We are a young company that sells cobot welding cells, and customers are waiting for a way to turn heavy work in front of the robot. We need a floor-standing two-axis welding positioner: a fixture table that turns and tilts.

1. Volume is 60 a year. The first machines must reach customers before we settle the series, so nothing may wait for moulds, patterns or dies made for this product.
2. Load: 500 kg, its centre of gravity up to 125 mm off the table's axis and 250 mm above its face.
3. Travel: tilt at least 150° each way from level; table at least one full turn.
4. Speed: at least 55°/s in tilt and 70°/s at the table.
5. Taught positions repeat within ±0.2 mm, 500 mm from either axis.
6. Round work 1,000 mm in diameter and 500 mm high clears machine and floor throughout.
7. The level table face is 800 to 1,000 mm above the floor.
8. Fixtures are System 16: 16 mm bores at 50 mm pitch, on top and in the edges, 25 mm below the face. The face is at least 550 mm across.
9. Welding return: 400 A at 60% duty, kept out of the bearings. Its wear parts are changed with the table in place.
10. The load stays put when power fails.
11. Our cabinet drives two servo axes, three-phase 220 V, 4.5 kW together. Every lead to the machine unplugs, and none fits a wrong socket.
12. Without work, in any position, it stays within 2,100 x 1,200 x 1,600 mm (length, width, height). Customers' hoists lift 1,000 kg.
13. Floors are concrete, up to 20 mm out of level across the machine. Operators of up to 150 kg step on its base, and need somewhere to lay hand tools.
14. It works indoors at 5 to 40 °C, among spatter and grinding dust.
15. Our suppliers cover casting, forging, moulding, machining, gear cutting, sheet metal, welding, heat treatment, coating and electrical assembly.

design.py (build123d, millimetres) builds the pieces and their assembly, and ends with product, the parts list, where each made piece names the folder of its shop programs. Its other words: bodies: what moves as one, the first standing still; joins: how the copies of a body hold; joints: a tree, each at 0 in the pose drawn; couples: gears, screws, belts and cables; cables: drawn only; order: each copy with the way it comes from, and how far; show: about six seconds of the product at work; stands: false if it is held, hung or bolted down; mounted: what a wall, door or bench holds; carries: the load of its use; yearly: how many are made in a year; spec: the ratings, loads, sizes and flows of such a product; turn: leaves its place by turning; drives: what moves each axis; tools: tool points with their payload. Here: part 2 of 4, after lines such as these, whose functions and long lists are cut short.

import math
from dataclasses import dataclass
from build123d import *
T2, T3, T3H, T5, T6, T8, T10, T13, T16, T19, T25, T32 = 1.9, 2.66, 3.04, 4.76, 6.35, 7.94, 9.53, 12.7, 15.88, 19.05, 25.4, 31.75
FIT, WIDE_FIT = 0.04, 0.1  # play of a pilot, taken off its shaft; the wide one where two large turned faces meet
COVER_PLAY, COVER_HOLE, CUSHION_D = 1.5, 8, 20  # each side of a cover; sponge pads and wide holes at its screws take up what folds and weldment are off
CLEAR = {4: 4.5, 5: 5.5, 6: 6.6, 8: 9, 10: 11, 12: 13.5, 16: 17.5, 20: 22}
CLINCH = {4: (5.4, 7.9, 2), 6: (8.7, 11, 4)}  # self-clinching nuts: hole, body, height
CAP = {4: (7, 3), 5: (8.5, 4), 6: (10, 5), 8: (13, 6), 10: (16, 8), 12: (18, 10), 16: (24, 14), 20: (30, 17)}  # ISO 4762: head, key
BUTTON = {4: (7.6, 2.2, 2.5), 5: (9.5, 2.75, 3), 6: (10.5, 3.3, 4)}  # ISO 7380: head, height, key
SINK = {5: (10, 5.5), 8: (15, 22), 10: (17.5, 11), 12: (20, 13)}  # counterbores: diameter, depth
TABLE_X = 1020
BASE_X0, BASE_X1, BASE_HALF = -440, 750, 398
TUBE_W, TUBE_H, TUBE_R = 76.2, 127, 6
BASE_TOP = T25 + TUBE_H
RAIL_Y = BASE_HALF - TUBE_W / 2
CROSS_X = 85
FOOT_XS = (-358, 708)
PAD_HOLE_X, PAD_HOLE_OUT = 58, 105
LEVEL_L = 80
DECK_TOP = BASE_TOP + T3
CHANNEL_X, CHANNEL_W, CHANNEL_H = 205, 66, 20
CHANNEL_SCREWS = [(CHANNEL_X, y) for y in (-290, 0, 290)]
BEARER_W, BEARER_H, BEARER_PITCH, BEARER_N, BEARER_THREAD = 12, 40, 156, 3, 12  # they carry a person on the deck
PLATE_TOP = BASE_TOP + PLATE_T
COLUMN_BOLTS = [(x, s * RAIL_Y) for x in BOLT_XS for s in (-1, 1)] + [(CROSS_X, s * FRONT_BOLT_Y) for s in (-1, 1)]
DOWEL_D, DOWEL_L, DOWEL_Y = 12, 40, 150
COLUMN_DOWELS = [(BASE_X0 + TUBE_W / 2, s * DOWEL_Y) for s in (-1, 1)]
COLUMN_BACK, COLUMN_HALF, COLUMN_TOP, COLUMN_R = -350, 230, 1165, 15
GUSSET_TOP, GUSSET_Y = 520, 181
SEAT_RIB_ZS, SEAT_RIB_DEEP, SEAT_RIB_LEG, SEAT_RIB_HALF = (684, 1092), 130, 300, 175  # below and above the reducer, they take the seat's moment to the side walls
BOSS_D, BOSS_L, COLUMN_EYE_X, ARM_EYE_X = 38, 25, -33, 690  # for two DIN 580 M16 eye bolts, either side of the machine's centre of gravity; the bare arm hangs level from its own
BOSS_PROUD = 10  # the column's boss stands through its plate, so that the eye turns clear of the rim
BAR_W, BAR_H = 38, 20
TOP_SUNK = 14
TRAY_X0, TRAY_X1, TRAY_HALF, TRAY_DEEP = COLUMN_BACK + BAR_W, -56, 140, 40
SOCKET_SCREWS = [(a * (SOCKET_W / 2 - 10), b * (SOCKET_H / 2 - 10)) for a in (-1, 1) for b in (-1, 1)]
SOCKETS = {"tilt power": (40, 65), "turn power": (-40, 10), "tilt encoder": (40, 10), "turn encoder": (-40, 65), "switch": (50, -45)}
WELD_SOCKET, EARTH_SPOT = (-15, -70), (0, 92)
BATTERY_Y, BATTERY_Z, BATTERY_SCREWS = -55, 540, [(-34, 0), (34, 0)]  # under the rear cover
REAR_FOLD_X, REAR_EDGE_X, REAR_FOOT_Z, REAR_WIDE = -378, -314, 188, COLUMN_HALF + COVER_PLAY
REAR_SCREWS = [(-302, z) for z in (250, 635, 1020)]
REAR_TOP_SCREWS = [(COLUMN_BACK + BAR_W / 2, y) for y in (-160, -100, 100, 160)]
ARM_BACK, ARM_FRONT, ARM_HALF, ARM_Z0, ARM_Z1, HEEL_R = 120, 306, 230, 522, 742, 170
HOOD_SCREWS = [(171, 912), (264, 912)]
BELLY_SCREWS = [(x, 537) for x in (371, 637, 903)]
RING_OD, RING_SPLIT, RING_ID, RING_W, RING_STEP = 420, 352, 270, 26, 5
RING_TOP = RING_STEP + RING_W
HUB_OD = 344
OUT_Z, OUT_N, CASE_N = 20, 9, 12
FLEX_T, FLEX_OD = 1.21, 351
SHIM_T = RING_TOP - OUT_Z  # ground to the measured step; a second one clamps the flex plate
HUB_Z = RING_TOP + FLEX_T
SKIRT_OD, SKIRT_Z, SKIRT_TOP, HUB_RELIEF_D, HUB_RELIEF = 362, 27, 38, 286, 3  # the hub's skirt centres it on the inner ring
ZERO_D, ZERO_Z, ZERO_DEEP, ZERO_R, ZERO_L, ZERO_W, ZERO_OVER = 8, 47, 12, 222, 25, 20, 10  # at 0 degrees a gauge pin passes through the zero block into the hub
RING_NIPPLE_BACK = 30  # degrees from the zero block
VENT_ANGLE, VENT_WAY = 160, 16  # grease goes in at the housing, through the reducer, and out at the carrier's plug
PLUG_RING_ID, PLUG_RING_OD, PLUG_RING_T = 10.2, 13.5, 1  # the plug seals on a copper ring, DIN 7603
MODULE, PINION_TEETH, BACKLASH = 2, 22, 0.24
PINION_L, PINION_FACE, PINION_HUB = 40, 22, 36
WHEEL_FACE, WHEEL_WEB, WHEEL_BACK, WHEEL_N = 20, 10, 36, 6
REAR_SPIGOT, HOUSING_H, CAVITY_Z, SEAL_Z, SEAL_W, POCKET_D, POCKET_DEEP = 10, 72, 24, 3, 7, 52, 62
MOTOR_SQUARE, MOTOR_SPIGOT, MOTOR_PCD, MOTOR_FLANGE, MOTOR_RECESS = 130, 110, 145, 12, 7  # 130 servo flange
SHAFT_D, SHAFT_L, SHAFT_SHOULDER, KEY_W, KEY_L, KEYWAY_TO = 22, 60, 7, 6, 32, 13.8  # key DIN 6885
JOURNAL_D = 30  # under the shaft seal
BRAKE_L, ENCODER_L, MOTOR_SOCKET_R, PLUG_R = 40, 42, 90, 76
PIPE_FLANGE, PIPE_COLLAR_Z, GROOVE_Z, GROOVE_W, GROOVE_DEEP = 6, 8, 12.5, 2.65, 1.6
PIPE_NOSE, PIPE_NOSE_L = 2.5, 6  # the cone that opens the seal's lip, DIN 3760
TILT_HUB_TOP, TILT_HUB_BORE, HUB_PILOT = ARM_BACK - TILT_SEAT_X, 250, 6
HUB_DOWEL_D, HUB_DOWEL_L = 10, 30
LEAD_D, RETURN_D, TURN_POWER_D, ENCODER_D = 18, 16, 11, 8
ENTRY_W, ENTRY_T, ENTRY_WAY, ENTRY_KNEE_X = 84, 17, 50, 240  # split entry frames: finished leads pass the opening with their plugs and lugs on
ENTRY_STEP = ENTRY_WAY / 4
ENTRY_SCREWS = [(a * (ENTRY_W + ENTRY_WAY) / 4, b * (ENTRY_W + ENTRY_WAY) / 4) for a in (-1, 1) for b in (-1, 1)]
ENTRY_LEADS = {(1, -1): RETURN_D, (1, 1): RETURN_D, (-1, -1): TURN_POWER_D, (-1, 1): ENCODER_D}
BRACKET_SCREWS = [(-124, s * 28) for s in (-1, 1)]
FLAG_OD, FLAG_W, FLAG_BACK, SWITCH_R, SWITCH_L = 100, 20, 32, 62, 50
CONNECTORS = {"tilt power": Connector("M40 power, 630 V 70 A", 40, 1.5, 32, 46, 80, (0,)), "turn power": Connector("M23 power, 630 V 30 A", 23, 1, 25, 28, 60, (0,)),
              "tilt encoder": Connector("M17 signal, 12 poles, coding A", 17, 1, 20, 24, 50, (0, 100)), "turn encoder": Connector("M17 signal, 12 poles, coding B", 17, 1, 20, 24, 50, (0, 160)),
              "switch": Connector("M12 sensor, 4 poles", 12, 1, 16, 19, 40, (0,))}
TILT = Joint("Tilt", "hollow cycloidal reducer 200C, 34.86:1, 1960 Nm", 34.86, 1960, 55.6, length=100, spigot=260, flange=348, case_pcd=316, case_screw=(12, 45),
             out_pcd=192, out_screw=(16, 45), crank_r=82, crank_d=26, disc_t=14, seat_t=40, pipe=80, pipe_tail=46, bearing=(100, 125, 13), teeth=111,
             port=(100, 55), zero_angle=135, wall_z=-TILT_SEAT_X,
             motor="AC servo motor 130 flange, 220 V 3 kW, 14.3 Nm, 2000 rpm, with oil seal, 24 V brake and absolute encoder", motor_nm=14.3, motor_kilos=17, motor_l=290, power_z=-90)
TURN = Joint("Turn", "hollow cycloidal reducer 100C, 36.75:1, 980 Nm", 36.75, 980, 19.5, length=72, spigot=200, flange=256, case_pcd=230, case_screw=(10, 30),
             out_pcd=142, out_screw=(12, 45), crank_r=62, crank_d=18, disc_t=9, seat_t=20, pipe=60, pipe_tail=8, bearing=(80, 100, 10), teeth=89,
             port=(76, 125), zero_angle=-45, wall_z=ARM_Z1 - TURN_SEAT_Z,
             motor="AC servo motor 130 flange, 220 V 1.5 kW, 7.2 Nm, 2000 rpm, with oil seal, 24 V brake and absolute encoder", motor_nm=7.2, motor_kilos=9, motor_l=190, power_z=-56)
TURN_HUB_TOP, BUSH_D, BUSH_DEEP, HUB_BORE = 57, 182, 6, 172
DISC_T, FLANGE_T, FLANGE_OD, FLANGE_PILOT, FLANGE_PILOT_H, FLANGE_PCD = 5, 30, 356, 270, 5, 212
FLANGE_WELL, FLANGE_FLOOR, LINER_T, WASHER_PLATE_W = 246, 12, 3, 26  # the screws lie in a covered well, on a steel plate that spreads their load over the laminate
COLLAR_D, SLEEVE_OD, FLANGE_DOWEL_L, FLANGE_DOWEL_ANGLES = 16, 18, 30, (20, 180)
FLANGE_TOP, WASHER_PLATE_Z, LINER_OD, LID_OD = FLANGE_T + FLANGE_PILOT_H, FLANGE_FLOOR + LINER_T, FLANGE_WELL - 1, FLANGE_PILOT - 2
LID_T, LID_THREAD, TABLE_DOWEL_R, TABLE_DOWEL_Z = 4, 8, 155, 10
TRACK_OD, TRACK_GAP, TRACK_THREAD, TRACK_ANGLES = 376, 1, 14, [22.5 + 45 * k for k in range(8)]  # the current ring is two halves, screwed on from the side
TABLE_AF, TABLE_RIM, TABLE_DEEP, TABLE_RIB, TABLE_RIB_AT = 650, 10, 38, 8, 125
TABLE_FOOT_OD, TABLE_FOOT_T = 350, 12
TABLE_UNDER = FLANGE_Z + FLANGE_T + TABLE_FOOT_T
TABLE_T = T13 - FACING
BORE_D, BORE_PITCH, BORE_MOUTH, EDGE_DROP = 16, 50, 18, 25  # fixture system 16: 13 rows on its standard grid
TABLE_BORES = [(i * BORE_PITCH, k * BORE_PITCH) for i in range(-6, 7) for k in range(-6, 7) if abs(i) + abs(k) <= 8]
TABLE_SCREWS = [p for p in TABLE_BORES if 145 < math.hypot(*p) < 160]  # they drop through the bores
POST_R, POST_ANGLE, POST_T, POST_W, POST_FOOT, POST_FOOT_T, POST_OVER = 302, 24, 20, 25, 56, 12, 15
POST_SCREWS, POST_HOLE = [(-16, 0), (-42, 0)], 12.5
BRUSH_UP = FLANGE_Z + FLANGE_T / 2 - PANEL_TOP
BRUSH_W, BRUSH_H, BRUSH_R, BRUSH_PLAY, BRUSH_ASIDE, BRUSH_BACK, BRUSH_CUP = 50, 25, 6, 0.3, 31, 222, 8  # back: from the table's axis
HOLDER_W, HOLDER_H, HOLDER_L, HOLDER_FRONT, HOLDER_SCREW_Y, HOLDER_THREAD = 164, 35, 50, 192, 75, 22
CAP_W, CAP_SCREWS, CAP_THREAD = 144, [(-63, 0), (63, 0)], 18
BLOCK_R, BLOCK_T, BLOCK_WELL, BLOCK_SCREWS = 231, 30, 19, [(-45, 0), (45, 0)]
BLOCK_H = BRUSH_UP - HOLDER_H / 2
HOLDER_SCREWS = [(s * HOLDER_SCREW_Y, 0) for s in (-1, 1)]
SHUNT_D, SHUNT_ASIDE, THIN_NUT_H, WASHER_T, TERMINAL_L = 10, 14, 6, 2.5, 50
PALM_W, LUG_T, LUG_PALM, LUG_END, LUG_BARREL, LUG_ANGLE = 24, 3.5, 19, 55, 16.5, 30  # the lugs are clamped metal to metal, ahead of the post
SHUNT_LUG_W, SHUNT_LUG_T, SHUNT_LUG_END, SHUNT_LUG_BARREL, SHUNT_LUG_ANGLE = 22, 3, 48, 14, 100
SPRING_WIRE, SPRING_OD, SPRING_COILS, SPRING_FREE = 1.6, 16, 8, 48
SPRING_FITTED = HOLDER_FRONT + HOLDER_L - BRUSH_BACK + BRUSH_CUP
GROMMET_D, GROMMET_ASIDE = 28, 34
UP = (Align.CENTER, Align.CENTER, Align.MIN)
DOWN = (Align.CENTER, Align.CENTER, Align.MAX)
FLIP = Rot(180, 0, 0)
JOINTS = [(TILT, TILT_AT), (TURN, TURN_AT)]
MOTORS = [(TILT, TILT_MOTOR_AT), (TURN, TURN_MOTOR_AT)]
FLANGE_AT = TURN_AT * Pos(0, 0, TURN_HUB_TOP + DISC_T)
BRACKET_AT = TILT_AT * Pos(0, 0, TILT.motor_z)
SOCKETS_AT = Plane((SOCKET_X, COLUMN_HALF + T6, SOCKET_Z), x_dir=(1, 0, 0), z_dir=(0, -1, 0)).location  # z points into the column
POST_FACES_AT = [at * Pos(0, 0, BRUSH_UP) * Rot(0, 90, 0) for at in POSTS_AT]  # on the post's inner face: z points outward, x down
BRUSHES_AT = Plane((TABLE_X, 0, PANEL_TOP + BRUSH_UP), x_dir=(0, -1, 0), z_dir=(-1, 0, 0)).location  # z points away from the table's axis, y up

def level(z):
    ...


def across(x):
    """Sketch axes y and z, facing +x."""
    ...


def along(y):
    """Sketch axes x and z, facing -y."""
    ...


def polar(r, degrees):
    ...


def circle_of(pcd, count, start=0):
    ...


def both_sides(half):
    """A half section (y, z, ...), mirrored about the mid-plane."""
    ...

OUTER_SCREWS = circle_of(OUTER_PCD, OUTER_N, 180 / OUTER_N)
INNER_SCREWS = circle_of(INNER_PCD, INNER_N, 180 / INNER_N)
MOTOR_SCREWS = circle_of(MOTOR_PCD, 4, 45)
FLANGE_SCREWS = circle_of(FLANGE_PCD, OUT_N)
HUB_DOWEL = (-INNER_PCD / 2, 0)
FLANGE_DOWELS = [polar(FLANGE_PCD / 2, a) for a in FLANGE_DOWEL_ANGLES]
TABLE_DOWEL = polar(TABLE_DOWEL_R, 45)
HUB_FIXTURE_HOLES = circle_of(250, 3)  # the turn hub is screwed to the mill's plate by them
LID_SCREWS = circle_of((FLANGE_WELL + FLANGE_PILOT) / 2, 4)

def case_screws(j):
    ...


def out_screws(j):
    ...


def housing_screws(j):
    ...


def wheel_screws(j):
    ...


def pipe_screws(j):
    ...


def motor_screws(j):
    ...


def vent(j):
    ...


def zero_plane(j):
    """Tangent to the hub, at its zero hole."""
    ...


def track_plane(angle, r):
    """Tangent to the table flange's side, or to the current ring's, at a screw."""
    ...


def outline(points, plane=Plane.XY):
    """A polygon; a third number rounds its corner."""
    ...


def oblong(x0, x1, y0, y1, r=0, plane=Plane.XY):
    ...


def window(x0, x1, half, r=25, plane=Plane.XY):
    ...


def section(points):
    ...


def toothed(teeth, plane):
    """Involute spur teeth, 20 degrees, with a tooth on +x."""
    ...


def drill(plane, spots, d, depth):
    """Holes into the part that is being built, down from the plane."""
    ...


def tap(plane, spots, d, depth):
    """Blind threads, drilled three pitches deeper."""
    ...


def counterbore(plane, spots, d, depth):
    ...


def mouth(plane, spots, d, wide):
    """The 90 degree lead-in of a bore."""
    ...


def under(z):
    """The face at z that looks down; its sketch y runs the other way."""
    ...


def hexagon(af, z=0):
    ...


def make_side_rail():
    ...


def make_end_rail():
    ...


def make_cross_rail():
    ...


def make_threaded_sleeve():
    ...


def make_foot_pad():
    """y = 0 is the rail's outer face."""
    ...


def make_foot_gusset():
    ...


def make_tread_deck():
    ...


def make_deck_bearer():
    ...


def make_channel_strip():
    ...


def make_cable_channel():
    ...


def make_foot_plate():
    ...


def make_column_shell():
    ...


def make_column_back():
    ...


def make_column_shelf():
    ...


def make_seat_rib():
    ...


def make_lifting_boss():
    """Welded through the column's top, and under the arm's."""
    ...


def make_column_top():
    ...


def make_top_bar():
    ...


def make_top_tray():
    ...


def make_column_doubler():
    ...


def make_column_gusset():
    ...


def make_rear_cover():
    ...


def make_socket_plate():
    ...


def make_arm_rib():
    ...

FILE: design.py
def make_zero_block(j):
    with BuildPart() as block:
        extrude(window(0, ZERO_L, ZERO_W / 2, 0, level(j.wall_z)), amount=ZERO_Z + ZERO_OVER - j.wall_z)
        drill(across(ZERO_L), [(0, ZERO_Z)], ZERO_D, ZERO_L)
        mouth(across(ZERO_L), [(0, ZERO_Z)], ZERO_D, ZERO_D + 1)
    return block.part


def shim_section(j):
    ri, ro = j.pipe / 2 + 16.25, j.out_pcd / 2 + j.out_screw[0] / 2 + 6
    return [(ri, 0, 0.5), (ro, 0, 1), (ro, SHIM_T, 1), (ri, SHIM_T, 0.5)]


def make_shim(j):
    with BuildPart() as shim:
        revolve(section(shim_section(j)), Axis.Z)
        drill(level(SHIM_T), out_screws(j), CLEAR[j.out_screw[0]], SHIM_T)
        drill(level(SHIM_T), [vent(j)], VENT_WAY, SHIM_T)
    return shim.part


def make_flex_plate(j):
    """It has no pilot: it is clamped where the two bearings put it."""
    with BuildPart() as plate:
        Cylinder(FLEX_OD / 2, FLEX_T, align=UP)
        drill(level(FLEX_T), [(0, 0)], 2 * shim_section(j)[0][0], FLEX_T)
        drill(level(FLEX_T), out_screws(j), CLEAR[j.out_screw[0]], FLEX_T)
        drill(level(FLEX_T), INNER_SCREWS, CLEAR[12], FLEX_T)
        drill(level(FLEX_T), [vent(j)], VENT_WAY, FLEX_T)
    return plate.part


def hub_foot(bore, top):
    """From the bore, under the hub and over its skirt, up to its top face."""
    free, pilot, skirt, ro = HUB_RELIEF_D / 2, RING_SPLIT / 2, SKIRT_OD / 2, HUB_OD / 2
    return [(bore / 2, HUB_Z + HUB_RELIEF, 1), (free, HUB_Z + HUB_RELIEF), (free, HUB_Z, 0.5), (pilot, HUB_Z), (pilot, SKIRT_Z, 0.5), (skirt, SKIRT_Z, 0.5), (skirt, SKIRT_TOP, 1),
            (ro, SKIRT_TOP), (ro, top, 1)]


def tilt_hub_section():
    spigot, top = (RING_ID - WIDE_FIT) / 2, TILT_HUB_TOP
    return [*hub_foot(TILT_HUB_BORE, top), (spigot, top), (spigot, top + HUB_PILOT, 1), (TILT_HUB_BORE / 2, top + HUB_PILOT, 1)]


def make_tilt_hub():
    with BuildPart() as hub:
        revolve(section(tilt_hub_section()), Axis.Z)
        drill(level(TILT_HUB_TOP), INNER_SCREWS, CLEAR[12], TILT_HUB_TOP - HUB_Z)
        drill(level(TILT_HUB_TOP), [HUB_DOWEL], HUB_DOWEL_D, TILT_HUB_TOP - HUB_Z)
        drill(zero_plane(TILT), [(0, 0)], ZERO_D, ZERO_DEEP)
    return hub.part


def turn_hub_section():
    top = TURN_HUB_TOP
    return [*hub_foot(HUB_BORE, top), (BUSH_D / 2, top, 1), (BUSH_D / 2, top - BUSH_DEEP), (HUB_BORE / 2, top - BUSH_DEEP)]


def make_turn_hub():
    with BuildPart() as hub:
        revolve(section(turn_hub_section()), Axis.Z)
        counterbore(level(TURN_HUB_TOP), INNER_SCREWS, 12, TURN_HUB_TOP - HUB_Z)
        drill(level(TURN_HUB_TOP), FLANGE_SCREWS, 12, TURN_HUB_TOP - HUB_Z)
        drill(level(TURN_HUB_TOP), FLANGE_DOWELS, DOWEL_D, TURN_HUB_TOP - HUB_Z)
        drill(level(TURN_HUB_TOP), HUB_FIXTURE_HOLES, CLEAR[6], TURN_HUB_TOP - HUB_Z)
        drill(zero_plane(TURN), [(0, 0)], ZERO_D, ZERO_DEEP)
    return hub.part


def housing_plan(j):
    """Round the reducer, and drawn out to the motor's flange."""
    r, x, y, corner = j.flange / 2, j.centres + MOTOR_SQUARE / 2 - 12, MOTOR_SQUARE / 2 - 12, 15
    touch = math.degrees(math.atan2(y, x) + math.acos((r - corner) / math.hypot(x, y)))
    dx, dy = polar(corner, touch)
    with BuildSketch() as plan:
        with BuildLine():
            ThreePointArc(polar(r, touch), (-r, 0), polar(r, -touch))
            for s in (-1, 1):
                Line(polar(r, s * touch), (x + dx, s * (y + dy)))
                RadiusArc((x + dx, s * (y + dy)), (x + corner, s * y), s * corner)
            Line((x + corner, -y), (x + corner, y))
        make_face()
    return plan.sketch


def housing_bores(j):
    """From the reducer's side: diameter and floor of the pilot, the wheel's room, the bearing seat, its relief, the seal's seat and the pipe's way."""
    _, outside, width = j.bearing
    return [(j.spigot, HOUSING_H - REAR_SPIGOT - 1), (MODULE * j.teeth + 14, CAVITY_Z), (outside, CAVITY_Z - width), (outside - 7, CAVITY_Z - width - 1), (j.pipe + 20, SEAL_Z), (j.collar, 0)]


HOUSING_THREAD, LEAD_IN = 15, 0.8


def make_housing(j):
    """z = 0 is the motor's face."""
    with BuildPart() as housing:
        extrude(housing_plan(j), amount=HOUSING_H, dir=(0, 0, 1))
        top = HOUSING_H
        for k, (d, floor) in enumerate(housing_bores(j)):
            drill(level(top), [(0, 0)], d, top - floor)
            if k % 2 == 0:
                mouth(level(top), [(0, 0)], d, d + 2 * LEAD_IN)
            top = floor
        drill(under(0), [(j.centres, 0)], MOTOR_SPIGOT, MOTOR_RECESS)
        mouth(under(0), [(j.centres, 0)], MOTOR_SPIGOT, MOTOR_SPIGOT + 2 * LEAD_IN)
        drill(under(0), [(j.centres, 0)], POCKET_D, POCKET_DEEP)
        counterbore(under(0), housing_screws(j), 8, HOUSING_H)
        tap(under(0), motor_screws(j), 8, HOUSING_THREAD)
        drill(level(CAVITY_Z), [polar(*j.port)], 10, CAVITY_Z)  # M10 x 1, grease in
        if j is TILT:
            tap(under(0), BRACKET_SCREWS, 6, HOUSING_THREAD)
    return housing.part


def wheel_section(j):
    ri, ro, rim = j.wheel_bore / 2, MODULE * (j.teeth + 2) / 2, MODULE * j.teeth / 2 - 14
    return [(ri, WHEEL_FACE - WHEEL_WEB, 0.5), (rim, WHEEL_FACE - WHEEL_WEB, 2), (rim, 0, 1), (ro, 0, 0.8), (ro, WHEEL_FACE, 0.8), (ri, WHEEL_FACE, 1)]


def make_wheel(j):
    with BuildPart() as wheel:
        revolve(section(wheel_section(j)), Axis.Z)
        extrude(toothed(j.teeth, Plane.XY), amount=WHEEL_FACE, dir=(0, 0, 1), mode=Mode.INTERSECT)
        drill(level(WHEEL_FACE), wheel_screws(j), CLEAR[6], WHEEL_WEB)
    return wheel.part


def pinion_section():
    ri, ro, z = SHAFT_D / 2, MODULE * (PINION_TEETH + 2) / 2, PINION_L - PINION_FACE
    return [(ri, 0, 0.8), (PINION_HUB / 2, 0, 0.5), (PINION_HUB / 2, z, 1), (ro, z, 0.8), (ro, PINION_L, 0.8), (ri, PINION_L, 0.5)]


def make_pinion():
    with BuildPart() as pinion:
        revolve(section(pinion_section()), Axis.Z)
        extrude(toothed(PINION_TEETH, Plane.XY), amount=PINION_L, dir=(0, 0, 1), mode=Mode.INTERSECT)
        extrude(window(0, KEYWAY_TO, KEY_W / 2, 0), amount=PINION_L, mode=Mode.SUBTRACT)
    return pinion.part


def pipe_section(j):
    ri, ro, collar, rim, end = j.pipe / 2 - 5, j.pipe / 2, (j.collar - FIT) / 2, j.pipe / 2 + 16, j.motor_z - j.pipe_tail
    return [(ri, end, 1), (ro - PIPE_NOSE, end), (ro, end + PIPE_NOSE_L), (ro, PIPE_COLLAR_Z), (collar, PIPE_COLLAR_Z, 1), (collar, OUT_Z, 0.8), (rim, OUT_Z, 0.5),
            (rim, OUT_Z + PIPE_FLANGE, 0.5), (ri, OUT_Z + PIPE_FLANGE, 2)]


def make_pipe(j):
    with BuildPart() as pipe:
        revolve(section(pipe_section(j)), Axis.Z)
        revolve(oblong(j.collar / 2 - GROOVE_DEEP, j.collar, GROOVE_Z, GROOVE_Z + GROOVE_W, 0, Plane.XZ), Axis.Z, mode=Mode.SUBTRACT)
        drill(level(OUT_Z + PIPE_FLANGE), pipe_screws(j), CLEAR[5], PIPE_FLANGE)
    return pipe.part


def flag_collar_section():
    ri, ro, z = (TILT.pipe + 0.1) / 2, FLAG_OD / 2, FLAG_W / 2
    return [(ri, -z, 0.5), (ro, -z, 0.5), (ro, z, 0.5), (ri, z, 0.5)]


def make_flag_collar():
    """The head of its clamping screw is what the home switch sees while the arm is level."""
    with BuildPart() as collar:
        revolve(section(flag_collar_section()), Axis.Z)
        drill(across(FLAG_OD / 2), [(0, 0)], 8, FLAG_OD / 4)
    return collar.part


# ---------------------------------------------------------------- table and welding return
def make_insulating_disc():
    """It overhangs the hub, to keep the brushes' dust from bridging it."""
    with BuildPart() as disc:
        Cylinder(TRACK_OD / 2, DISC_T, align=UP)
        drill(level(DISC_T), [(0, 0)], BUSH_D + 0.5, DISC_T)
        drill(level(DISC_T), FLANGE_SCREWS, COLLAR_D, DISC_T)
        drill(level(DISC_T), FLANGE_DOWELS, SLEEVE_OD + 0.5, DISC_T)
    return disc.part


def make_insulating_ring():
    with BuildPart() as ring:
        Cylinder(LINER_OD / 2, LINER_T, align=UP)
        drill(level(LINER_T), [(0, 0)], HUB_BORE, LINER_T)
        drill(level(LINER_T), FLANGE_SCREWS, COLLAR_D, LINER_T)
    return ring.part


def make_washer_plate():
    with BuildPart() as plate:
        Cylinder((FLANGE_PCD + WASHER_PLATE_W) / 2, T6, align=UP)
        drill(level(T6), [(0, 0)], FLANGE_PCD - WASHER_PLATE_W, T6)
        drill(level(T6), FLANGE_SCREWS, CLEAR[12], T6)
    return plate.part


def make_flange_lid():
    """It keeps spatter and clamps off the screws, which are at the frame's potential, and out of the turn pipe."""
    with BuildPart() as lid:
        Cylinder(LID_OD / 2, LID_T, align=UP)
        drill(level(LID_T), LID_SCREWS, CLEAR[4], LID_T)
    return lid.part


def centring_bush_section():
    ri, ro, h = HUB_BORE / 2 - 2, (BUSH_D - 0.1) / 2, 2 * BUSH_DEEP + DISC_T - 0.3
    return [(ri, 0, 0.5), (ro, 0, 1), (ro, h, 1), (ri, h, 0.5)]


def make_centring_bush():
    with BuildPart() as bush:
        revolve(section(centring_bush_section()), Axis.Z)
    return bush.part


def insulating_collar_section():
    ri, ro, h = 6.25, (COLLAR_D - 0.2) / 2, DISC_T + WASHER_PLATE_Z - 0.5
    return [(ri, 0), (ro, 0, 0.5), (ro, h, 0.5), (ri, h)]


def make_insulating_collar():
    with BuildPart() as collar:
        revolve(section(insulating_collar_section()), Axis.Z)
    return collar.part


def dowel_sleeve_section():
    ri, ro, h = (DOWEL_D + 0.05) / 2, (SLEEVE_OD + 0.06) / 2, DISC_T + FLANGE_FLOOR - 0.3
    return [(ri, -h, 0.5), (ro, -h, 0.5), (ro, 0, 0.5), (ri, 0, 0.5)]


def make_dowel_sleeve():
    with BuildPart() as sleeve:
        revolve(section(dowel_sleeve_section()), Axis.Z)
    return sleeve.part


def table_flange_section():
    ri, ro, pilot, well = HUB_BORE / 2, (FLANGE_OD - FIT) / 2, (FLANGE_PILOT - WIDE_FIT) / 2, FLANGE_WELL / 2
    return [(ri, BUSH_DEEP), (BUSH_D / 2, BUSH_DEEP), (BUSH_D / 2, 0, 1), (ro, 0, 1), (ro, FLANGE_T, 1),
            (pilot, FLANGE_T), (pilot, FLANGE_TOP, 1), (well, FLANGE_TOP, 1), (well, FLANGE_FLOOR), (ri, FLANGE_FLOOR, 0.5)]


FLANGE_THREAD = 16


def make_table_flange():
    with BuildPart() as flange:
        revolve(section(table_flange_section()), Axis.Z)
        drill(level(FLANGE_FLOOR), FLANGE_SCREWS, COLLAR_D, FLANGE_FLOOR)
        drill(level(FLANGE_FLOOR), FLANGE_DOWELS, SLEEVE_OD, FLANGE_FLOOR)
        drill(level(FLANGE_T), [TABLE_DOWEL], HUB_DOWEL_D, FLANGE_T)
        tap(level(FLANGE_TOP), LID_SCREWS, 4, LID_THREAD)
        tap(level(FLANGE_T), TABLE_SCREWS, 8, FLANGE_THREAD)
        for a in TRACK_ANGLES:
            tap(track_plane(a, FLANGE_OD / 2), [(0, 0)], 5, TRACK_THREAD)
    return flange.part


def current_ring_section():
    ri, ro, top = FLANGE_OD / 2, TRACK_OD / 2, FLANGE_T - 0.5
    return [(ri, 0.5, 0.5), (ro, 0.5, 0.5), (ro, top, 0.5), (ri, top, 0.8)]


def make_current_ring_half():
    """With the brushes out, it comes off sideways under the table. Its ends and screw holes are bevelled for the brushes."""
    r, end = TRACK_OD / 2, TRACK_GAP / 2
    with BuildPart() as half:
        revolve(section(current_ring_section()), Axis.Z)
        extrude(outline(both_sides([(r + 1, -r - 1), (r + 1, end + 2), (r - 1, end)])), amount=FLANGE_T, dir=(0, 0, 1), mode=Mode.SUBTRACT)
        for a in TRACK_ANGLES[:4]:
            counterbore(track_plane(a, r), [(0, 0)], 5, r - FLANGE_OD / 2 + 1)
            mouth(track_plane(a, r), [(0, 0)], SINK[5][0], SINK[5][0] + 1)
    return half.part


def post_outline():
    top = BRUSH_UP + POST_OVER
    return outline([(-POST_FOOT, 0), (POST_T, 0), (POST_T, top, 3), (0, top, 3), (0, POST_FOOT_T, 6), (-POST_FOOT, POST_FOOT_T, 2)])


def make_brush_post():
    """Lying on its side: y is its height."""
    with BuildPart() as post:
        extrude(post_outline(), amount=POST_W / 2, both=True)
        drill(across(POST_T), [(BRUSH_UP, 0)], POST_HOLE, POST_T)
        drill(along(0), POST_SCREWS, CLEAR[6], POST_FOOT_T)
    return post.part


def make_brush_block():
    with BuildPart() as block:
        Box(HOLDER_W, BLOCK_T, BLOCK_H, align=UP)
        drill(level(BLOCK_H), BLOCK_SCREWS, CLEAR[6], BLOCK_H)
        drill(level(BLOCK_H), BLOCK_SCREWS, BLOCK_WELL, BLOCK_H - POST_FOOT_T)
        tap(level(BLOCK_H), HOLDER_SCREWS, 6, HOLDER_THREAD)
    return block.part


def brush_pocket(s, plane=Plane.XY):
    half = (BRUSH_W + BRUSH_PLAY) / 2
    return window(s * BRUSH_ASIDE - half, s * BRUSH_ASIDE + half, (BRUSH_H + BRUSH_PLAY) / 2, BRUSH_R, plane)


def make_brush_holder():
    """Open behind: with the cap off, the brushes draw out between the posts."""
    with BuildPart() as holder:
        Box(HOLDER_W, HOLDER_H, HOLDER_L, align=UP)
        for s in (-1, 1):
            extrude(brush_pocket(s), amount=HOLDER_L, mode=Mode.SUBTRACT)
        chamfer([e for w in holder.faces().sort_by(Axis.Z)[-1].inner_wires() for e in w.edges()], LEAD_IN)
        tap(level(HOLDER_L), CAP_SCREWS, 6, CAP_THREAD)
        drill(along(-HOLDER_H / 2), [(x, BLOCK_R - HOLDER_FRONT) for x, _ in HOLDER_SCREWS], CLEAR[6], HOLDER_H)
    return holder.part


def make_brush_cap():
    """Its open slots drop over the shunts."""
    with BuildPart() as cap:
        extrude(window(-CAP_W / 2, CAP_W / 2, HOLDER_H / 2, 3), amount=T5)
        half = SHUNT_D / 2 + 1
        for s in (-1, 1):
            extrude(oblong(s * SHUNT_ASIDE - half, s * SHUNT_ASIDE + half, -HOLDER_H, half, half - 1), amount=T5, mode=Mode.SUBTRACT)
        drill(level(T5), CAP_SCREWS, CLEAR[6], T5)
    return cap.part


def make_brush_spring():
    with BuildPart() as spring:
        Cylinder(SPRING_OD / 2, SPRING_FITTED, align=UP)
        drill(level(SPRING_FITTED), [(0, 0)], SPRING_OD - 2 * SPRING_WIRE, SPRING_FITTED)
    return spring.part

def make_table_top():
    with BuildPart() as top:
        with BuildSketch():
            RegularPolygon(TABLE_AF / 2, 8, major_radius=False, rotation=22.5)
        extrude(amount=TABLE_T)
        drill(level(TABLE_T), TABLE_BORES, BORE_D, TABLE_T)
        mouth(level(TABLE_T), TABLE_BORES, BORE_D, BORE_MOUTH)
    return top.part


MITRE = math.tan(math.radians(22.5))
EDGE_BORES = [(k * BORE_PITCH, TABLE_DEEP + TABLE_T - EDGE_DROP) for k in range(-2, 3)]
RIB_LONG, RIB_CROSS = TABLE_AF - 2 * TABLE_RIM, 2 * TABLE_RIB_AT - TABLE_RIB
RIB_SHORT = (RIB_LONG - RIB_CROSS) / 2 - TABLE_RIB


def make_table_rim():
    """Its outer face is y = 0."""
    with BuildPart() as rim:
        extrude(outline(both_sides([(TABLE_AF / 2 * MITRE, 0), (RIB_LONG / 2 * MITRE, TABLE_RIM)])), amount=TABLE_DEEP, dir=(0, 0, 1))
        drill(along(0), EDGE_BORES, BORE_D, TABLE_RIM)
        mouth(along(0), EDGE_BORES, BORE_D, BORE_MOUTH)
    return rim.part


def make_table_rib(length):
    with BuildPart() as rib:
        Box(length, TABLE_RIB, TABLE_DEEP, align=UP)
    return rib.part


def table_foot_section():
    ri, ro = FLANGE_PILOT / 2, TABLE_FOOT_OD / 2
    return [(ri, 0, 1), (ro, 0, 1), (ro, TABLE_FOOT_T, 0.5), (ri, TABLE_FOOT_T, 0.5)]


def make_table_foot():
    with BuildPart() as foot:
        revolve(section(table_foot_section()), Axis.Z)
        drill(level(TABLE_FOOT_T), TABLE_SCREWS, CLEAR[8], TABLE_FOOT_T)
        drill(level(TABLE_FOOT_T), [TABLE_DOWEL], HUB_DOWEL_D, TABLE_FOOT_T)
    return foot.part


# ---------------------------------------------------------------- bought: bearings, reducers, motors
def raceway(r):
    """The crossed rollers' square section, standing on a corner."""
    return [(r, RING_TOP / 2 - 7), (r + 7, RING_TOP / 2), (r, RING_TOP / 2 + 7)]


NIPPLE_THREAD = 8


def make_slewing_outer_ring():
    ri, ro = RING_SPLIT / 2, RING_OD / 2
    with BuildPart() as ring:
        revolve(section([(ri, 0, 0.8), (ro, 0, 1), (ro, RING_W, 1), (ri, RING_W), *raceway(ri)[::-1]]), Axis.Z)
        counterbore(level(RING_W), OUTER_SCREWS, 10, RING_W)
        drill(across(ro), [(0, RING_W / 2)], 10, NIPPLE_THREAD)
        drill(across(ro), [(0, RING_W / 2)], 3, ro - ri)  # grease way to the rollers
    return ring.part


def make_slewing_inner_ring():
    ri, ro = RING_ID / 2, RING_SPLIT / 2 - 0.05
    with BuildPart() as ring:
        revolve(section([(ri, RING_STEP, 1), (ro, RING_STEP), *raceway(ro), (ro, RING_TOP, 1), (ri, RING_TOP, 1)]), Axis.Z)
        drill(level(RING_TOP), INNER_SCREWS, 12, RING_W)
    return ring.part


def reducer_stack(j):
    """Inside the reducer: the case's bore, the underside of the output plate, the holding plate's top and underside, and the planets' underside."""
    plate = OUT_Z - 25
    hold = plate - 2 * j.disc_t - 3
    return j.spigot - 24, plate, hold, j.back + j.disc_t + 4, j.back + 2


def make_reducer_case(j):
    bore, plate, hold, _, _ = reducer_stack(j)
    ri, r, ro, groove = bore / 2, (j.spigot - FIT) / 2, j.flange / 2, j.spigot / 2 - 2.4
    pins = int(math.pi * bore / 14)
    with BuildPart() as case:
        revolve(section([(ri, j.back), (r, j.back, 1), (r, j.back + 3.2), (groove, j.back + 3.2), (groove, j.back + 6.8), (r, j.back + 6.8), (r, j.flange_z), (ro, j.flange_z, 1),
                         (ro, -j.seat_t, 1), (r, -j.seat_t), (r, OUT_Z - 3, 1), (ri, OUT_Z - 3)]), Axis.Z)
        with Locations(level(hold + 1)), PolarLocations(ri, pins):  # the ring of pins
            Cylinder(3, plate - hold - 2, align=UP)
        counterbore(under(j.flange_z), case_screws(j), j.case_screw[0], -j.seat_t - j.flange_z)
        drill(under(j.flange_z), housing_screws(j), 8, -j.seat_t - j.flange_z)
    return case.part


def make_reducer_carrier(j):
    """The output plate and the holding plate, joined by three pillars; each plate runs in a main bearing."""
    bore, plate, hold, end, _ = reducer_stack(j)
    with BuildPart() as carrier:
        for z0, z1, r in ((plate, OUT_Z, bore / 2 - 0.05), (end, hold, bore / 2 - 4)):
            with Locations((0, 0, z0)):
                Cylinder(r, z1 - z0, align=UP)
        with Locations(level(hold)), PolarLocations(j.crank_r, 3, 60):
            Cylinder(j.crank_d * 0.7, plate - hold, align=UP)
        drill(level(OUT_Z), [(0, 0)], j.collar, j.length)
        mouth(level(OUT_Z), [(0, 0)], j.collar, j.collar + 2.4)
        drill(level(PIPE_COLLAR_Z - 2), [(0, 0)], j.bearing[0] + 0.1, j.length)
        drill(level(plate + 10), circle_of(2 * j.crank_r, 3), j.crank_d, j.length)
        drill(level(OUT_Z), out_screws(j), j.out_screw[0], 24)
        drill(level(OUT_Z), pipe_screws(j), 5, 12)
        drill(level(OUT_Z), [vent(j)], 10, OUT_Z - plate)  # M10 x 1, grease out
    return carrier.part


THROW = 1.5  # of the eccentrics


def make_cycloid_disc(j):
    with BuildPart() as disc:
        Cylinder(reducer_stack(j)[0] / 2 - 3.3 - THROW, j.disc_t, align=UP)
        drill(level(j.disc_t), [(0, 0)], j.bearing[0] + 5, j.disc_t)
        drill(level(j.disc_t), circle_of(2 * j.crank_r, 3), j.crank_d + 8, j.disc_t)
        drill(level(j.disc_t), circle_of(2 * j.crank_r, 3, 60), j.crank_d * 1.4 + 2 * THROW + 1, j.disc_t)
    return disc.part


def disc_places(j):
    hold = reducer_stack(j)[2]
    return [(THROW, 0, hold + 1), (-THROW, 0, hold + 2 + j.disc_t)]


def make_crankshaft(j):
    """Two eccentrics and a planet gear."""
    _, plate, _, _, end = reducer_stack(j)
    with BuildPart() as crank:
        with Locations((0, 0, end)):
            Cylinder(j.crank_d / 2, plate + 10 - end, align=UP)
            Cylinder(j.crank_r - j.bearing[0] / 2 - 2.3, j.disc_t, align=UP)
        with Locations(*disc_places(j)):
            Cylinder(j.crank_d / 2 + 4, j.disc_t, align=UP)
    return crank.part


def make_centre_gear(j):
    """The reducer's input: its sun gear, the flange for the wheel, and the seat of the rear bearing."""
    ri, r, rim, pilot = j.collar / 2, j.bearing[0] / 2, j.wheel_pcd / 2 + 8, (j.wheel_bore - FIT) / 2
    face, shoulder, sun = j.back - WHEEL_BACK + WHEEL_FACE, j.motor_z + CAVITY_Z, j.back + j.disc_t + 2
    with BuildPart() as gear:
        revolve(section([(ri, shoulder - j.bearing[2]), (r, shoulder - j.bearing[2], 0.8), (r, shoulder), (pilot, shoulder, 0.5), (pilot, face), (rim, face), (rim, face + 12),
                         (r + 2, face + 12), (r + 2, sun), (r, sun), (r, PIPE_COLLAR_Z - 2.1), (ri, PIPE_COLLAR_Z - 2.1)]), Axis.Z)
        drill(level(face + 12), wheel_screws(j), 6, 12)
    return gear.part


def make_bearing_ring(j, outer):
    """A thin section ball bearing; the balls are drawn with the inner ring."""
    bore, outside, w = j.bearing
    mid, ball = (bore + outside) / 4, (outside - bore) / 8
    with BuildPart() as ring:
        revolve(oblong(*((mid + 0.6 * ball, outside / 2) if outer else (bore / 2, mid - 0.6 * ball)), 0, w, 0, Plane.XZ), Axis.Z)
        with Locations((0, 0, w / 2)):
            Torus(mid, ball + 0.03 * outer, mode=Mode.SUBTRACT if outer else Mode.ADD)
    return ring.part


def make_lip_seal(shaft):
    r, ro = shaft / 2, shaft / 2 + 10
    with BuildPart() as seal:
        revolve(section([(r + 1.5, 0), (ro, 0, 0.6), (ro, SEAL_W), (ro - 2.5, SEAL_W), (ro - 2.5, 2), (r + 3, 2), (r + 3, 6.5), (r + 1.5, 6.5), (r, 5), (r + 1.4, 2)]), Axis.Z)
    return seal.part


def make_o_ring(bore, cord):
    with BuildPart() as ring:
        Torus((bore + cord) / 2, cord / 2)
    return ring.part


def motor_socket(c, z, start):
    """It points along +x."""
    with Locations(across(start) * Pos(0, z)):
        Box(c.d + 3, c.d + 3, PLUG_R - start, align=UP)
        Cylinder(c.d / 2, MOTOR_SOCKET_R - start, align=UP)


def make_motor_stator(j):
    """z = 0 is the flange's face; the shaft points to +z."""
    h, r, end = MOTOR_SQUARE / 2, (MOTOR_SPIGOT - FIT) / 2, BRAKE_L + ENCODER_L - j.motor_l
    groove = MOTOR_SPIGOT / 2 - GROOVE_DEEP
    with BuildPart() as stator:
        extrude(window(-h, h, h, 12), amount=-MOTOR_FLANGE)
        extrude(outline(both_sides([(23, -h), (h, -23), (h, 23), (23, h)])), amount=-end, dir=(0, 0, -1))
        revolve(section([(0, 0), (r, 0), (r, 2), (groove, 2), (groove, 2 + GROOVE_W), (r, 2 + GROOVE_W), (r, 6, 0.5), (0, 6)]), Axis.Z)
        motor_socket(j.power, j.power_z, h - 1)
        drill(level(6), [(0, 0)], JOURNAL_D + 0.05, j.motor_l)
        drill(level(6), [(0, 0)], JOURNAL_D + 20, SEAL_W)
        revolve(section([(0, -16), (54, -16), (54, -30), (36, -30), (36, end + 24), (54, end + 24), (54, end + 10), (0, end + 10)]), Axis.Z, mode=Mode.SUBTRACT)  # air gap and winding heads
        drill(Plane.XY, MOTOR_SCREWS, CLEAR[8], MOTOR_FLANGE)
    return stator.part


def make_motor_rotor(j):
    end, r, thread = BRAKE_L + ENCODER_L - j.motor_l, (SHAFT_D - 0.01) / 2, SHAFT_SHOULDER + PINION_L - 1
    brake, code = end - BRAKE_L + 10, end - BRAKE_L - 14
    with BuildPart() as rotor:
        revolve(section([(0, code), (20, code), (20, code + 2), (6, code + 2), (6, brake), (42, brake), (42, brake + 6), (15, brake + 6), (15, end + 10.1), (20, end + 10.1),
                         (20, end + 24), (35.3, end + 24), (35.3, -30), (20, -30), (20, -16.1), (JOURNAL_D / 2, -16.1), (JOURNAL_D / 2, SHAFT_SHOULDER), (r, SHAFT_SHOULDER), (r, thread, 0.5),
                         (8, thread), (8, SHAFT_L, 1), (0, SHAFT_L)]), Axis.Z)
        with BuildSketch(across(SHAFT_D / 2 - 3.5)):
            with Locations((0, SHAFT_SHOULDER + PINION_L / 2 - 1)):
                SlotOverall(KEY_L, KEY_W, rotation=90)
        extrude(amount=KEY_W, mode=Mode.SUBTRACT)
    return rotor.part


def make_motor_brake():
    """Magnet body, armature and back plate round the rotor's disc; z = 0 is its rear face."""
    with BuildPart() as brake:
        revolve(section([(7, 0), (60, 0, 2), (60, BRAKE_L), (16, BRAKE_L), (16, 16.2), (44, 16.2), (44, 9.8), (7, 9.8)]), Axis.Z)
    return brake.part


def make_motor_encoder():
    """The cap, with the sensor board behind the code disc; z = 0 is its rear face."""
    with BuildPart() as encoder:
        revolve(section([(0, 0), (50, 0, 4), (50, ENCODER_L), (46, ENCODER_L), (46, 26.5), (0, 26.5), (0, 24.9), (46, 24.9), (46, 4), (0, 4)]), Axis.Z)
        motor_socket(TILT.signal, ENCODER_L / 2, 47)
    return encoder.part


def make_key():
    with BuildPart() as key:
        with BuildSketch():
            SlotOverall(KEY_L, KEY_W)
        extrude(amount=KEY_W)
    return key.part


# ---------------------------------------------------------------- bought: electrical parts and fittings
def turned(points):
    with BuildPart() as part:
        revolve(section(points), Axis.Z)
    return part.part


def make_motor_plug(c):
    r, deep = c.d / 2, MOTOR_SOCKET_R - PLUG_R
    return turned([(r, 0), (r + 2.5, 0, 1), (r + 2.5, 22, 1), (r + 1, 22), (r + 1, c.plug_l - 12), (0.75 * r, c.plug_l - 10), (0.75 * r, c.plug_l), (0, c.plug_l), (0, deep), (r, deep)])


def make_panel_socket(c):
    r, bore = c.d / 2, c.d / 2 - 2
    with BuildPart() as socket:
        revolve(section([(0, -12), (c.mount / 2, -12, 1), (c.mount / 2, 0), (r, 0), (r, 24, 0.5), (bore, 24), (bore, 10), (0, 10)]), Axis.Z)
        extrude(hexagon(c.af), amount=6)
        with Locations(*[Rot(0, 0, a) * Pos(bore - 0.3, 0, 10) for a in c.keys]):
            Box(1.6, 2, 13, align=UP)  # its keys
    return socket.part


WELD_SOCKET_IN, WELD_SOCKET_OUT, WELD_PLUG_L = 30, 14, 70


def make_welding_socket():
    z, top = -WELD_SOCKET_IN, WELD_SOCKET_OUT
    return turned([(0, z - 24), (6, z - 24, 1), (6, z), (16, z, 1), (16, 0), (21, 0), (21, top, 2), (6.5, top), (6.5, top - 22), (0, top - 22)])


def make_welding_plug():
    return turned([(0, -20), (6.5, -20, 1), (6.5, 0), (17, 0, 2), (17, 35), (11, WELD_PLUG_L), (0, WELD_PLUG_L)])


def make_cable_lug(stud, wide, t, palm, end, barrel):
    with BuildPart() as lug:
        extrude(outline([(-wide / 2, -wide / 2, wide / 2 - 0.1), (palm, -wide / 2), (palm, wide / 2), (-wide / 2, wide / 2, wide / 2 - 0.1)]), amount=t)
        with BuildSketch(across(palm)):
            with Locations((0, t / 2)):
                RectangleRounded(wide, t, t / 5)
        with BuildSketch(across(palm + 0.3 * (end - palm))):
            with Locations((0, barrel / 2)):
                RectangleRounded(barrel, barrel, barrel / 2 - 0.02)
        loft()
        with Locations(across(end) * Pos(0, barrel / 2)):
            Cylinder(barrel / 2, 0.7 * (end - palm), align=DOWN)
        drill(across(end), [(0, barrel / 2)], 0.8 * barrel, 0.6 * (end - palm))
        drill(level(t), [(0, 0)], stud, t)
    return lug.part


def entry_room():
    """The insert's outside, with the rib that keeps it in the frame."""
    h = ENTRY_WAY / 2
    with BuildPart() as room:
        extrude(window(-h, h, h, 0), amount=ENTRY_T)
        extrude(window(-h - 2, h + 2, h + 2, 0, level(ENTRY_T / 2)), amount=3, both=True)
    return room.part


def make_entry_frame():
    """One half."""
    h = ENTRY_W / 2
    with BuildPart() as frame:
        extrude(outline([(-h, 0), (h, 0), (h, h, 6), (-h, h, 6)]), amount=ENTRY_T)
        add(entry_room(), mode=Mode.SUBTRACT)
        drill(level(ENTRY_T), ENTRY_SCREWS, CLEAR[5], ENTRY_T)
    return frame.part


def make_entry_insert():
    with BuildPart() as insert:
        add(entry_room())
        for (a, b), d in ENTRY_LEADS.items():
            drill(level(ENTRY_T), [(a * ENTRY_STEP, b * ENTRY_STEP)], d, ENTRY_T)
            with Locations((a * ENTRY_STEP, b * (ENTRY_STEP + ENTRY_WAY / 4 + 2))):
                Box(0.4, ENTRY_WAY / 2, ENTRY_T, align=UP, mode=Mode.SUBTRACT)  # the slit
    return insert.part


def make_grommet():
    r, bore = GROMMET_D / 2, RETURN_D / 2 + 0.25
    return turned([(bore, -T3H - 2), (r + 3, -T3H - 2, 0.8), (r + 3, -T3H), (r, -T3H), (r, 0), (r + 3, 0), (r + 3, 2, 0.8), (bore, 2)])


def make_proximity_switch():
    return turned([(0, 0), (6, 0, 0.5), (6, SWITCH_L - 6), (5, SWITCH_L - 6), (5, SWITCH_L), (0, SWITCH_L)])


def make_battery_case():
    with BuildPart() as case:
        extrude(window(-40, 40, 13, 4), amount=3)
        extrude(window(-28, 28, 13, 3), amount=24)
        drill(level(3), BATTERY_SCREWS, CLEAR[4], 3)
    return case.part


def make_brush():
    """z = 0 is its back; its face is radiused to the current ring."""
    with BuildPart() as brush:
        extrude(window(-BRUSH_W / 2, BRUSH_W / 2, BRUSH_H / 2, BRUSH_R), amount=-HOLDER_L)
        drill(along(-BRUSH_H), [(-BRUSH_ASIDE, -BRUSH_BACK)], TRACK_OD, 2 * BRUSH_H)
        drill(Plane.XY, [(0, 0)], SPRING_OD + 1, BRUSH_CUP)
    return brush.part


def make_grease_nipple():
    with BuildPart() as nipple:
        revolve(section([(0, -5.5), (5, -5.5, 0.6), (5, 0), (3, 0), (3, 3), (2.45, 4.4), (2.45, 5.8), (3.25, 6.8), (3.25, 7.9), (1.6, 10.5), (0, 10.5)]), Axis.Z)
        extrude(hexagon(11), amount=3)
    return nipple.part


def make_screw_plug():
    with BuildPart() as plug:
        revolve(section([(0, -8), (5, -8, 0.7), (5, 0), (7, 0), (7, 3, 0.5), (0, 3)]), Axis.Z)
        extrude(hexagon(5, 3), amount=-5, mode=Mode.SUBTRACT)
    return plug.part


# ---------------------------------------------------------------- bought: fasteners
def make_cap_screw(d, length):
    head, key = CAP[d]
    with BuildPart() as screw:
        revolve(section([(0, -length), (d / 2, -length, 0.6), (d / 2, 0), (head / 2, 0), (head / 2, d, d / 10), (0, d)]), Axis.Z)
        extrude(hexagon(key, d), amount=-0.55 * d, mode=Mode.SUBTRACT)
    return screw.part


def make_button_screw(d, length):
    head, h, key = BUTTON[d]
    with BuildPart() as screw:
        with BuildSketch(Plane.XZ):
            with BuildLine():
                Polyline((0.35 * d, h), (0, h), (0, -length), (d / 2 - 0.5, -length), (d / 2, 0.5 - length), (d / 2, 0), (head / 2, 0), (head / 2, 0.15 * h))
                RadiusArc((head / 2, 0.15 * h), (0.35 * d, h), -0.6 * head)
            make_face()
        revolve(axis=Axis.Z)
        extrude(hexagon(key, h), amount=-0.6 * h, mode=Mode.SUBTRACT)
    return screw.part


def make_hex_bolt(d, length, af, h):
    with BuildPart() as bolt:
        revolve(section([(0, -length), (d / 2, -length, 0.6), (d / 2, 0), (0, 0)]), Axis.Z)
        extrude(hexagon(af), amount=h)
    return bolt.part


def make_nut(d, af, h):
    with BuildPart() as nut:
        revolve(section([(d / 2, 0), (af / 2, 0), (0.58 * af, 0.06 * af), (0.58 * af, h - 0.06 * af), (af / 2, h), (d / 2, h)]), Axis.Z)
        extrude(hexagon(af), amount=h, mode=Mode.INTERSECT)
    return nut.part


def make_clinch_nut(d):
    hole, body, h = CLINCH[d]
    return turned([(d / 2, -0.9), (hole / 2, -0.9), (hole / 2, 0), (body / 2, 0), (body / 2, h), (d / 2, h)])


def make_washer(bore, outside, t):
    return turned([(bore / 2, 0), (outside / 2, 0), (outside / 2, t), (bore / 2, t)])


def make_dowel(d, length):
    return turned([(0, 0), (d / 2, 0, d / 10), (d / 2, length, d / 10), (0, length)])


def make_levelling_screw():
    with BuildPart() as screw:
        revolve(section([(0, 0), (10, 0, 2), (10, LEVEL_L, 1.5), (0, LEVEL_L)]), Axis.Z)
        extrude(hexagon(10, LEVEL_L), amount=-8, mode=Mode.SUBTRACT)
    return screw.part


def make_floor_anchor():
    """Its shank goes on 100 into the concrete; it is drawn down to the floor"""
    with BuildPart() as anchor:
        revolve(section([(0, -T25), (6, -T25), (6, 0), (18.5, 0), (18.5, 3, 0.8), (0, 3)]), Axis.Z)
        extrude(hexagon(18, 3), amount=7.5)
    return anchor.part


# ---------------------------------------------------------------- patterns of copies
def on(place, spots, z=0, flipped=False):
    """A place at each spot of a face; flipped ones point the other way."""
    place = place.location if isinstance(place, Plane) else place
    return [place * Pos(x, y, z) * (FLIP if flipped else Location()) for x, y in spots]


def flanks(spots, half):
    """On the near and the far side, pointing outward."""
    return on(along(-half), spots) + on(along(half), spots, flipped=True)


FEET = [(x, s) for s in (-1, 1) for x in FOOT_XS]
LEVELLERS = [(x + PAD_HOLE_X, s * (BASE_HALF + PAD_HOLE_OUT)) for x, s in FEET]
ANCHORS = [(x - PAD_HOLE_X, y) for x, y in ((x, s * (BASE_HALF + PAD_HOLE_OUT)) for x, s in FEET)]
TABLE_AT = Pos(TABLE_X, 0, TABLE_UNDER)
TRACK_SCREWS_AT = [FLANGE_AT * track_plane(a, TRACK_OD / 2).location * Pos(0, 0, -SINK[5][1]) for a in TRACK_ANGLES]
FLAG_AT = BRACKET_AT * Pos(0, 0, -FLAG_BACK)
SWITCH_AT = FLAG_AT * Rot(0, -90, 0)
BRUSH_LUGS_AT = [at * Pos(0, 0, -THIN_NUT_H) * Rot(0, 0, -s * LUG_ANGLE) * FLIP for at, s in zip(POST_FACES_AT, (1, -1))]
SHUNT_LUGS_AT = [at * Pos(0, 0, -THIN_NUT_H - LUG_T) * Rot(0, 0, -s * SHUNT_LUG_ANGLE) * FLIP for at, s in zip(POST_FACES_AT, (1, -1))]
BRUSH_BACKS_AT = [BRUSHES_AT * Rot(0, 0, a) * Pos(BRUSH_ASIDE, 0, BRUSH_BACK) for a in (0, 180)]
CAP_AT = BRUSHES_AT * Pos(0, 0, HOLDER_FRONT + HOLDER_L)
TERMINALS_AT = [SOCKETS_AT * Pos(*WELD_SOCKET, WELD_SOCKET_IN + 2 * LUG_T), *(at * Pos(0, 0, -THIN_NUT_H - LUG_T - SHUNT_LUG_T) * FLIP for at in POST_FACES_AT)]
SOCKET_LUGS_AT = [SOCKETS_AT * Pos(*WELD_SOCKET, WELD_SOCKET_IN + k * LUG_T) * Rot(0, 0, angle) for k, angle in enumerate((135, 205))]
EARTH_LUG_AT = SOCKETS_AT * Pos(*EARTH_SPOT, T6) * Rot(0, 0, 270)
PLUGS_AT = [at * Pos(PLUG_R, 0, z) * Rot(0, 90, 0) for j, at in MOTORS for z in (j.power_z, j.encoder_z)]
OUTER_RINGS_AT = [at * Rot(0, 0, j.zero_angle - RING_NIPPLE_BACK) for j, at in JOINTS]
NIPPLES_AT = [p for (j, at), ring in zip(JOINTS, OUTER_RINGS_AT) for p in (*on(at, [polar(*j.port)], j.motor_z, True), ring * Pos(RING_OD / 2, 0, RING_W / 2) * Rot(0, 90, 0))]
CUSHIONS_AT = flanks(REAR_SCREWS, COLUMN_HALF) + flanks(HOOD_SCREWS, ARM_HALF) + flanks(BELLY_SCREWS, ARM_HALF)

if __name__ == "__main__":
    side_rail, end_rail, sleeve, foot_pad, foot_gusset = make_side_rail(), make_end_rail(), make_threaded_sleeve(), make_foot_pad(), make_foot_gusset()
    column_gusset, arm_rib, pinion, collar, rim = make_column_gusset(), make_arm_rib(), make_pinion(), make_insulating_collar(), make_table_rim()
    post, spring, brush, grommet, ring_half = make_brush_post(), make_brush_spring(), make_brush(), make_grommet(), make_current_ring_half()
    seat_rib, boss, dowel_sleeve, tilt_shim, turn_shim = make_seat_rib(), make_lifting_boss(), make_dowel_sleeve(), make_shim(TILT), make_shim(TURN)
    long_rib, cross_rib, short_rib = make_table_rib(RIB_LONG), make_table_rib(RIB_CROSS), make_table_rib(RIB_SHORT)
    outer_ring, inner_ring, brake, encoder, key = make_slewing_outer_ring(), make_slewing_inner_ring(), make_motor_brake(), make_motor_encoder(), make_key()
    tilt_disc, turn_disc, tilt_crank, turn_crank = make_cycloid_disc(TILT), make_cycloid_disc(TURN), make_crankshaft(TILT), make_crankshaft(TURN)
    encoder_plug, entry_frame, entry_insert, nipple, screw_plug = make_motor_plug(TILT.signal), make_entry_frame(), make_entry_insert(), make_grease_nipple(), make_screw_plug()
    lug, shunt_lug = make_cable_lug(13, PALM_W, LUG_T, LUG_PALM, LUG_END, LUG_BARREL), make_cable_lug(13, SHUNT_LUG_W, SHUNT_LUG_T, LUG_PALM, SHUNT_LUG_END, SHUNT_LUG_BARREL)
    motor_o_ring, motor_seal, cushion = make_o_ring(MOTOR_SPIGOT - 4, 2), make_lip_seal(JOURNAL_D), make_washer(COVER_HOLE, CUSHION_D, COVER_PLAY)
    plug_ring = make_washer(PLUG_RING_ID, PLUG_RING_OD, PLUG_RING_T)
    leveller, anchor, dowel = make_levelling_screw(), make_floor_anchor(), make_dowel(DOWEL_D, DOWEL_L)
    nut12, nut16, nut20 = make_nut(12, 18, 10.8), make_nut(16, 24, 8), make_nut(20, 30, 18)
    clinch, washer6, flange_dowel = {d: make_clinch_nut(d) for d in CLINCH}, make_washer(6.4, 18, 1.6), make_dowel(DOWEL_D, FLANGE_DOWEL_L)
    bearer, terminal_bolt, thin_nut = make_deck_bearer(), make_hex_bolt(12, TERMINAL_L, 18, 7.5), make_nut(12, 18, THIN_NUT_H)
    washer12, washer16, washer20 = make_washer(13, 24, WASHER_T), make_washer(17, 30, 3), make_washer(21, 50, 4)
    cap = {size: make_cap_screw(*size) for size in ((4, 10), (5, 16), (5, 25), (6, 16), (6, 20), (6, 25), (6, 55), (8, 25), (8, 65), (10, 30), (12, 30), (12, 45), (12, 70), (12, 100), (16, 45), (20, 65))}
    button = {size: make_button_screw(*size) for size in ((4, 8), (4, 10), (5, 10), (5, 16), (6, 12), (6, 16))}

    assembly = Compound(children=[
        *[Pos((BASE_X0 + BASE_X1) / 2, s * RAIL_Y, T25 if s < 0 else BASE_TOP) * Rot(90 + 90 * s, 0, 0) * side_rail for s in (-1, 1)],  # Side rail
        *[Pos(x, 0, T25) * Rot(0, 0, a) * end_rail for x, a in ((BASE_X0 + TUBE_W / 2, -90), (BASE_X1 - TUBE_W / 2, 90))],  # End rail
        Location((CROSS_X, 0, T25), (0, 0, 90)) * make_cross_rail(),  # Cross rail-1
        *[at * sleeve for at in on(level(T25), COLUMN_BOLTS)],  # Threaded sleeve
        *[Pos(x, s * BASE_HALF, T25 * (s > 0)) * Rot(90 + 90 * s, 0, 0) * foot_pad for x, s in FEET],  # Foot pad
        *[Pos(x - s * T16 / 2, s * BASE_HALF, T25) * Rot(0, 0, 90 * s) * Rot(90, 0, 0) * foot_gusset for x, s in FEET],  # Foot gusset
        *[at * leveller for at in on(Plane.XY, LEVELLERS)],  # Levelling screw
        *[at * washer20 for at in on(level(T25), LEVELLERS)],  # Levelling washer
        *[at * nut20 for at in on(level(T25 + 4), LEVELLERS)],  # Levelling nut
        *[at * anchor for at in on(level(T25), ANCHORS)],  # Floor anchor
        *[Pos(CHANNEL_X + k * BEARER_PITCH, 0, BASE_TOP) * bearer for k in range(BEARER_N)],  # Deck bearer
        Pos(0, 0, BASE_TOP) * make_tread_deck(),  # Tread deck-1
        Pos(0, 0, DECK_TOP) * make_channel_strip(),  # Channel strip-1
        Pos(CHANNEL_X, 0, DECK_TOP + T2) * make_cable_channel(),  # Cable channel-1
        *[at * button[5, 16] for at in on(level(DECK_TOP + T2 + T3), CHANNEL_SCREWS)],  # Channel screw

        Pos(0, 0, BASE_TOP) * make_foot_plate(),  # Foot plate-1
        *[at * cap[20, 65] for at in on(level(PLATE_TOP), COLUMN_BOLTS)],  # Column screw
        *[at * dowel for at in on(level(PLATE_TOP - DOWEL_L), COLUMN_DOWELS)],  # Column dowel
        Location() * make_column_shell(),  # Column shell-1
        across(COLUMN_BACK).location * make_column_back(),  # Column back-1
        Pos(0, 0, GUSSET_TOP - T6) * make_column_shelf(),  # Column shelf-1
        *[Pos(0, 0, z) * seat_rib for z in SEAT_RIB_ZS],  # Seat rib
        *[Pos(x, 0, z) * boss for x, z in ((COLUMN_EYE_X, COLUMN_TOP - TOP_SUNK + BOSS_PROUD), (ARM_EYE_X, ARM_Z1 - T8))],  # Lifting boss
        Pos(0, 0, COLUMN_TOP - TOP_SUNK - T6) * make_column_top(),  # Column top-1
        Pos(COLUMN_BACK + BAR_W / 2, 0, COLUMN_TOP) * make_top_bar(),  # Top bar-1
        Pos(0, 0, COLUMN_TOP - TRAY_DEEP) * make_top_tray(),  # Top tray-1
        across(0).location * make_column_doubler(),  # Column doubler-1
        *[along(y).location * column_gusset for y in (-GUSSET_Y, GUSSET_Y + T19)],  # Column gusset
        Location() * make_rear_cover(),  # Rear cover-1
        *[at * button[6, 12] for at in flanks(REAR_SCREWS, REAR_WIDE + T2) + on(level(COLUMN_TOP + T2), REAR_TOP_SCREWS)],  # Rear cover screw
        *[at * cushion for at in CUSHIONS_AT],  # Cover pad
        SOCKETS_AT * make_socket_plate(),  # Socket plate-1
        *[at * button[6, 16] for at in on(SOCKETS_AT, SOCKET_SCREWS, 0, True)],  # Socket plate screw
        SOCKETS_AT * Pos(*SOCKETS["tilt power"]) * FLIP * make_panel_socket(CONNECTORS["tilt power"]),  # Tilt power socket-1
        SOCKETS_AT * Pos(*SOCKETS["turn power"]) * FLIP * make_panel_socket(CONNECTORS["turn power"]),  # Turn power socket-1
        SOCKETS_AT * Pos(*SOCKETS["tilt encoder"]) * FLIP * make_panel_socket(CONNECTORS["tilt encoder"]),  # Tilt encoder socket-1
        SOCKETS_AT * Pos(*SOCKETS["turn encoder"]) * FLIP * make_panel_socket(CONNECTORS["turn encoder"]),  # Turn encoder socket-1
        SOCKETS_AT * Pos(*SOCKETS["switch"]) * FLIP * make_panel_socket(CONNECTORS["switch"]),  # Switch socket-1
        SOCKETS_AT * Pos(*WELD_SOCKET) * FLIP * make_welding_socket(),  # Welding socket-1
        SOCKETS_AT * Pos(*WELD_SOCKET, -WELD_SOCKET_OUT) * FLIP * make_welding_plug(),  # Welding plug-1
        *[at * lug for at in SOCKET_LUGS_AT + BRUSH_LUGS_AT],  # Cable lug
        *[at * shunt_lug for at in SHUNT_LUGS_AT],  # Shunt lug
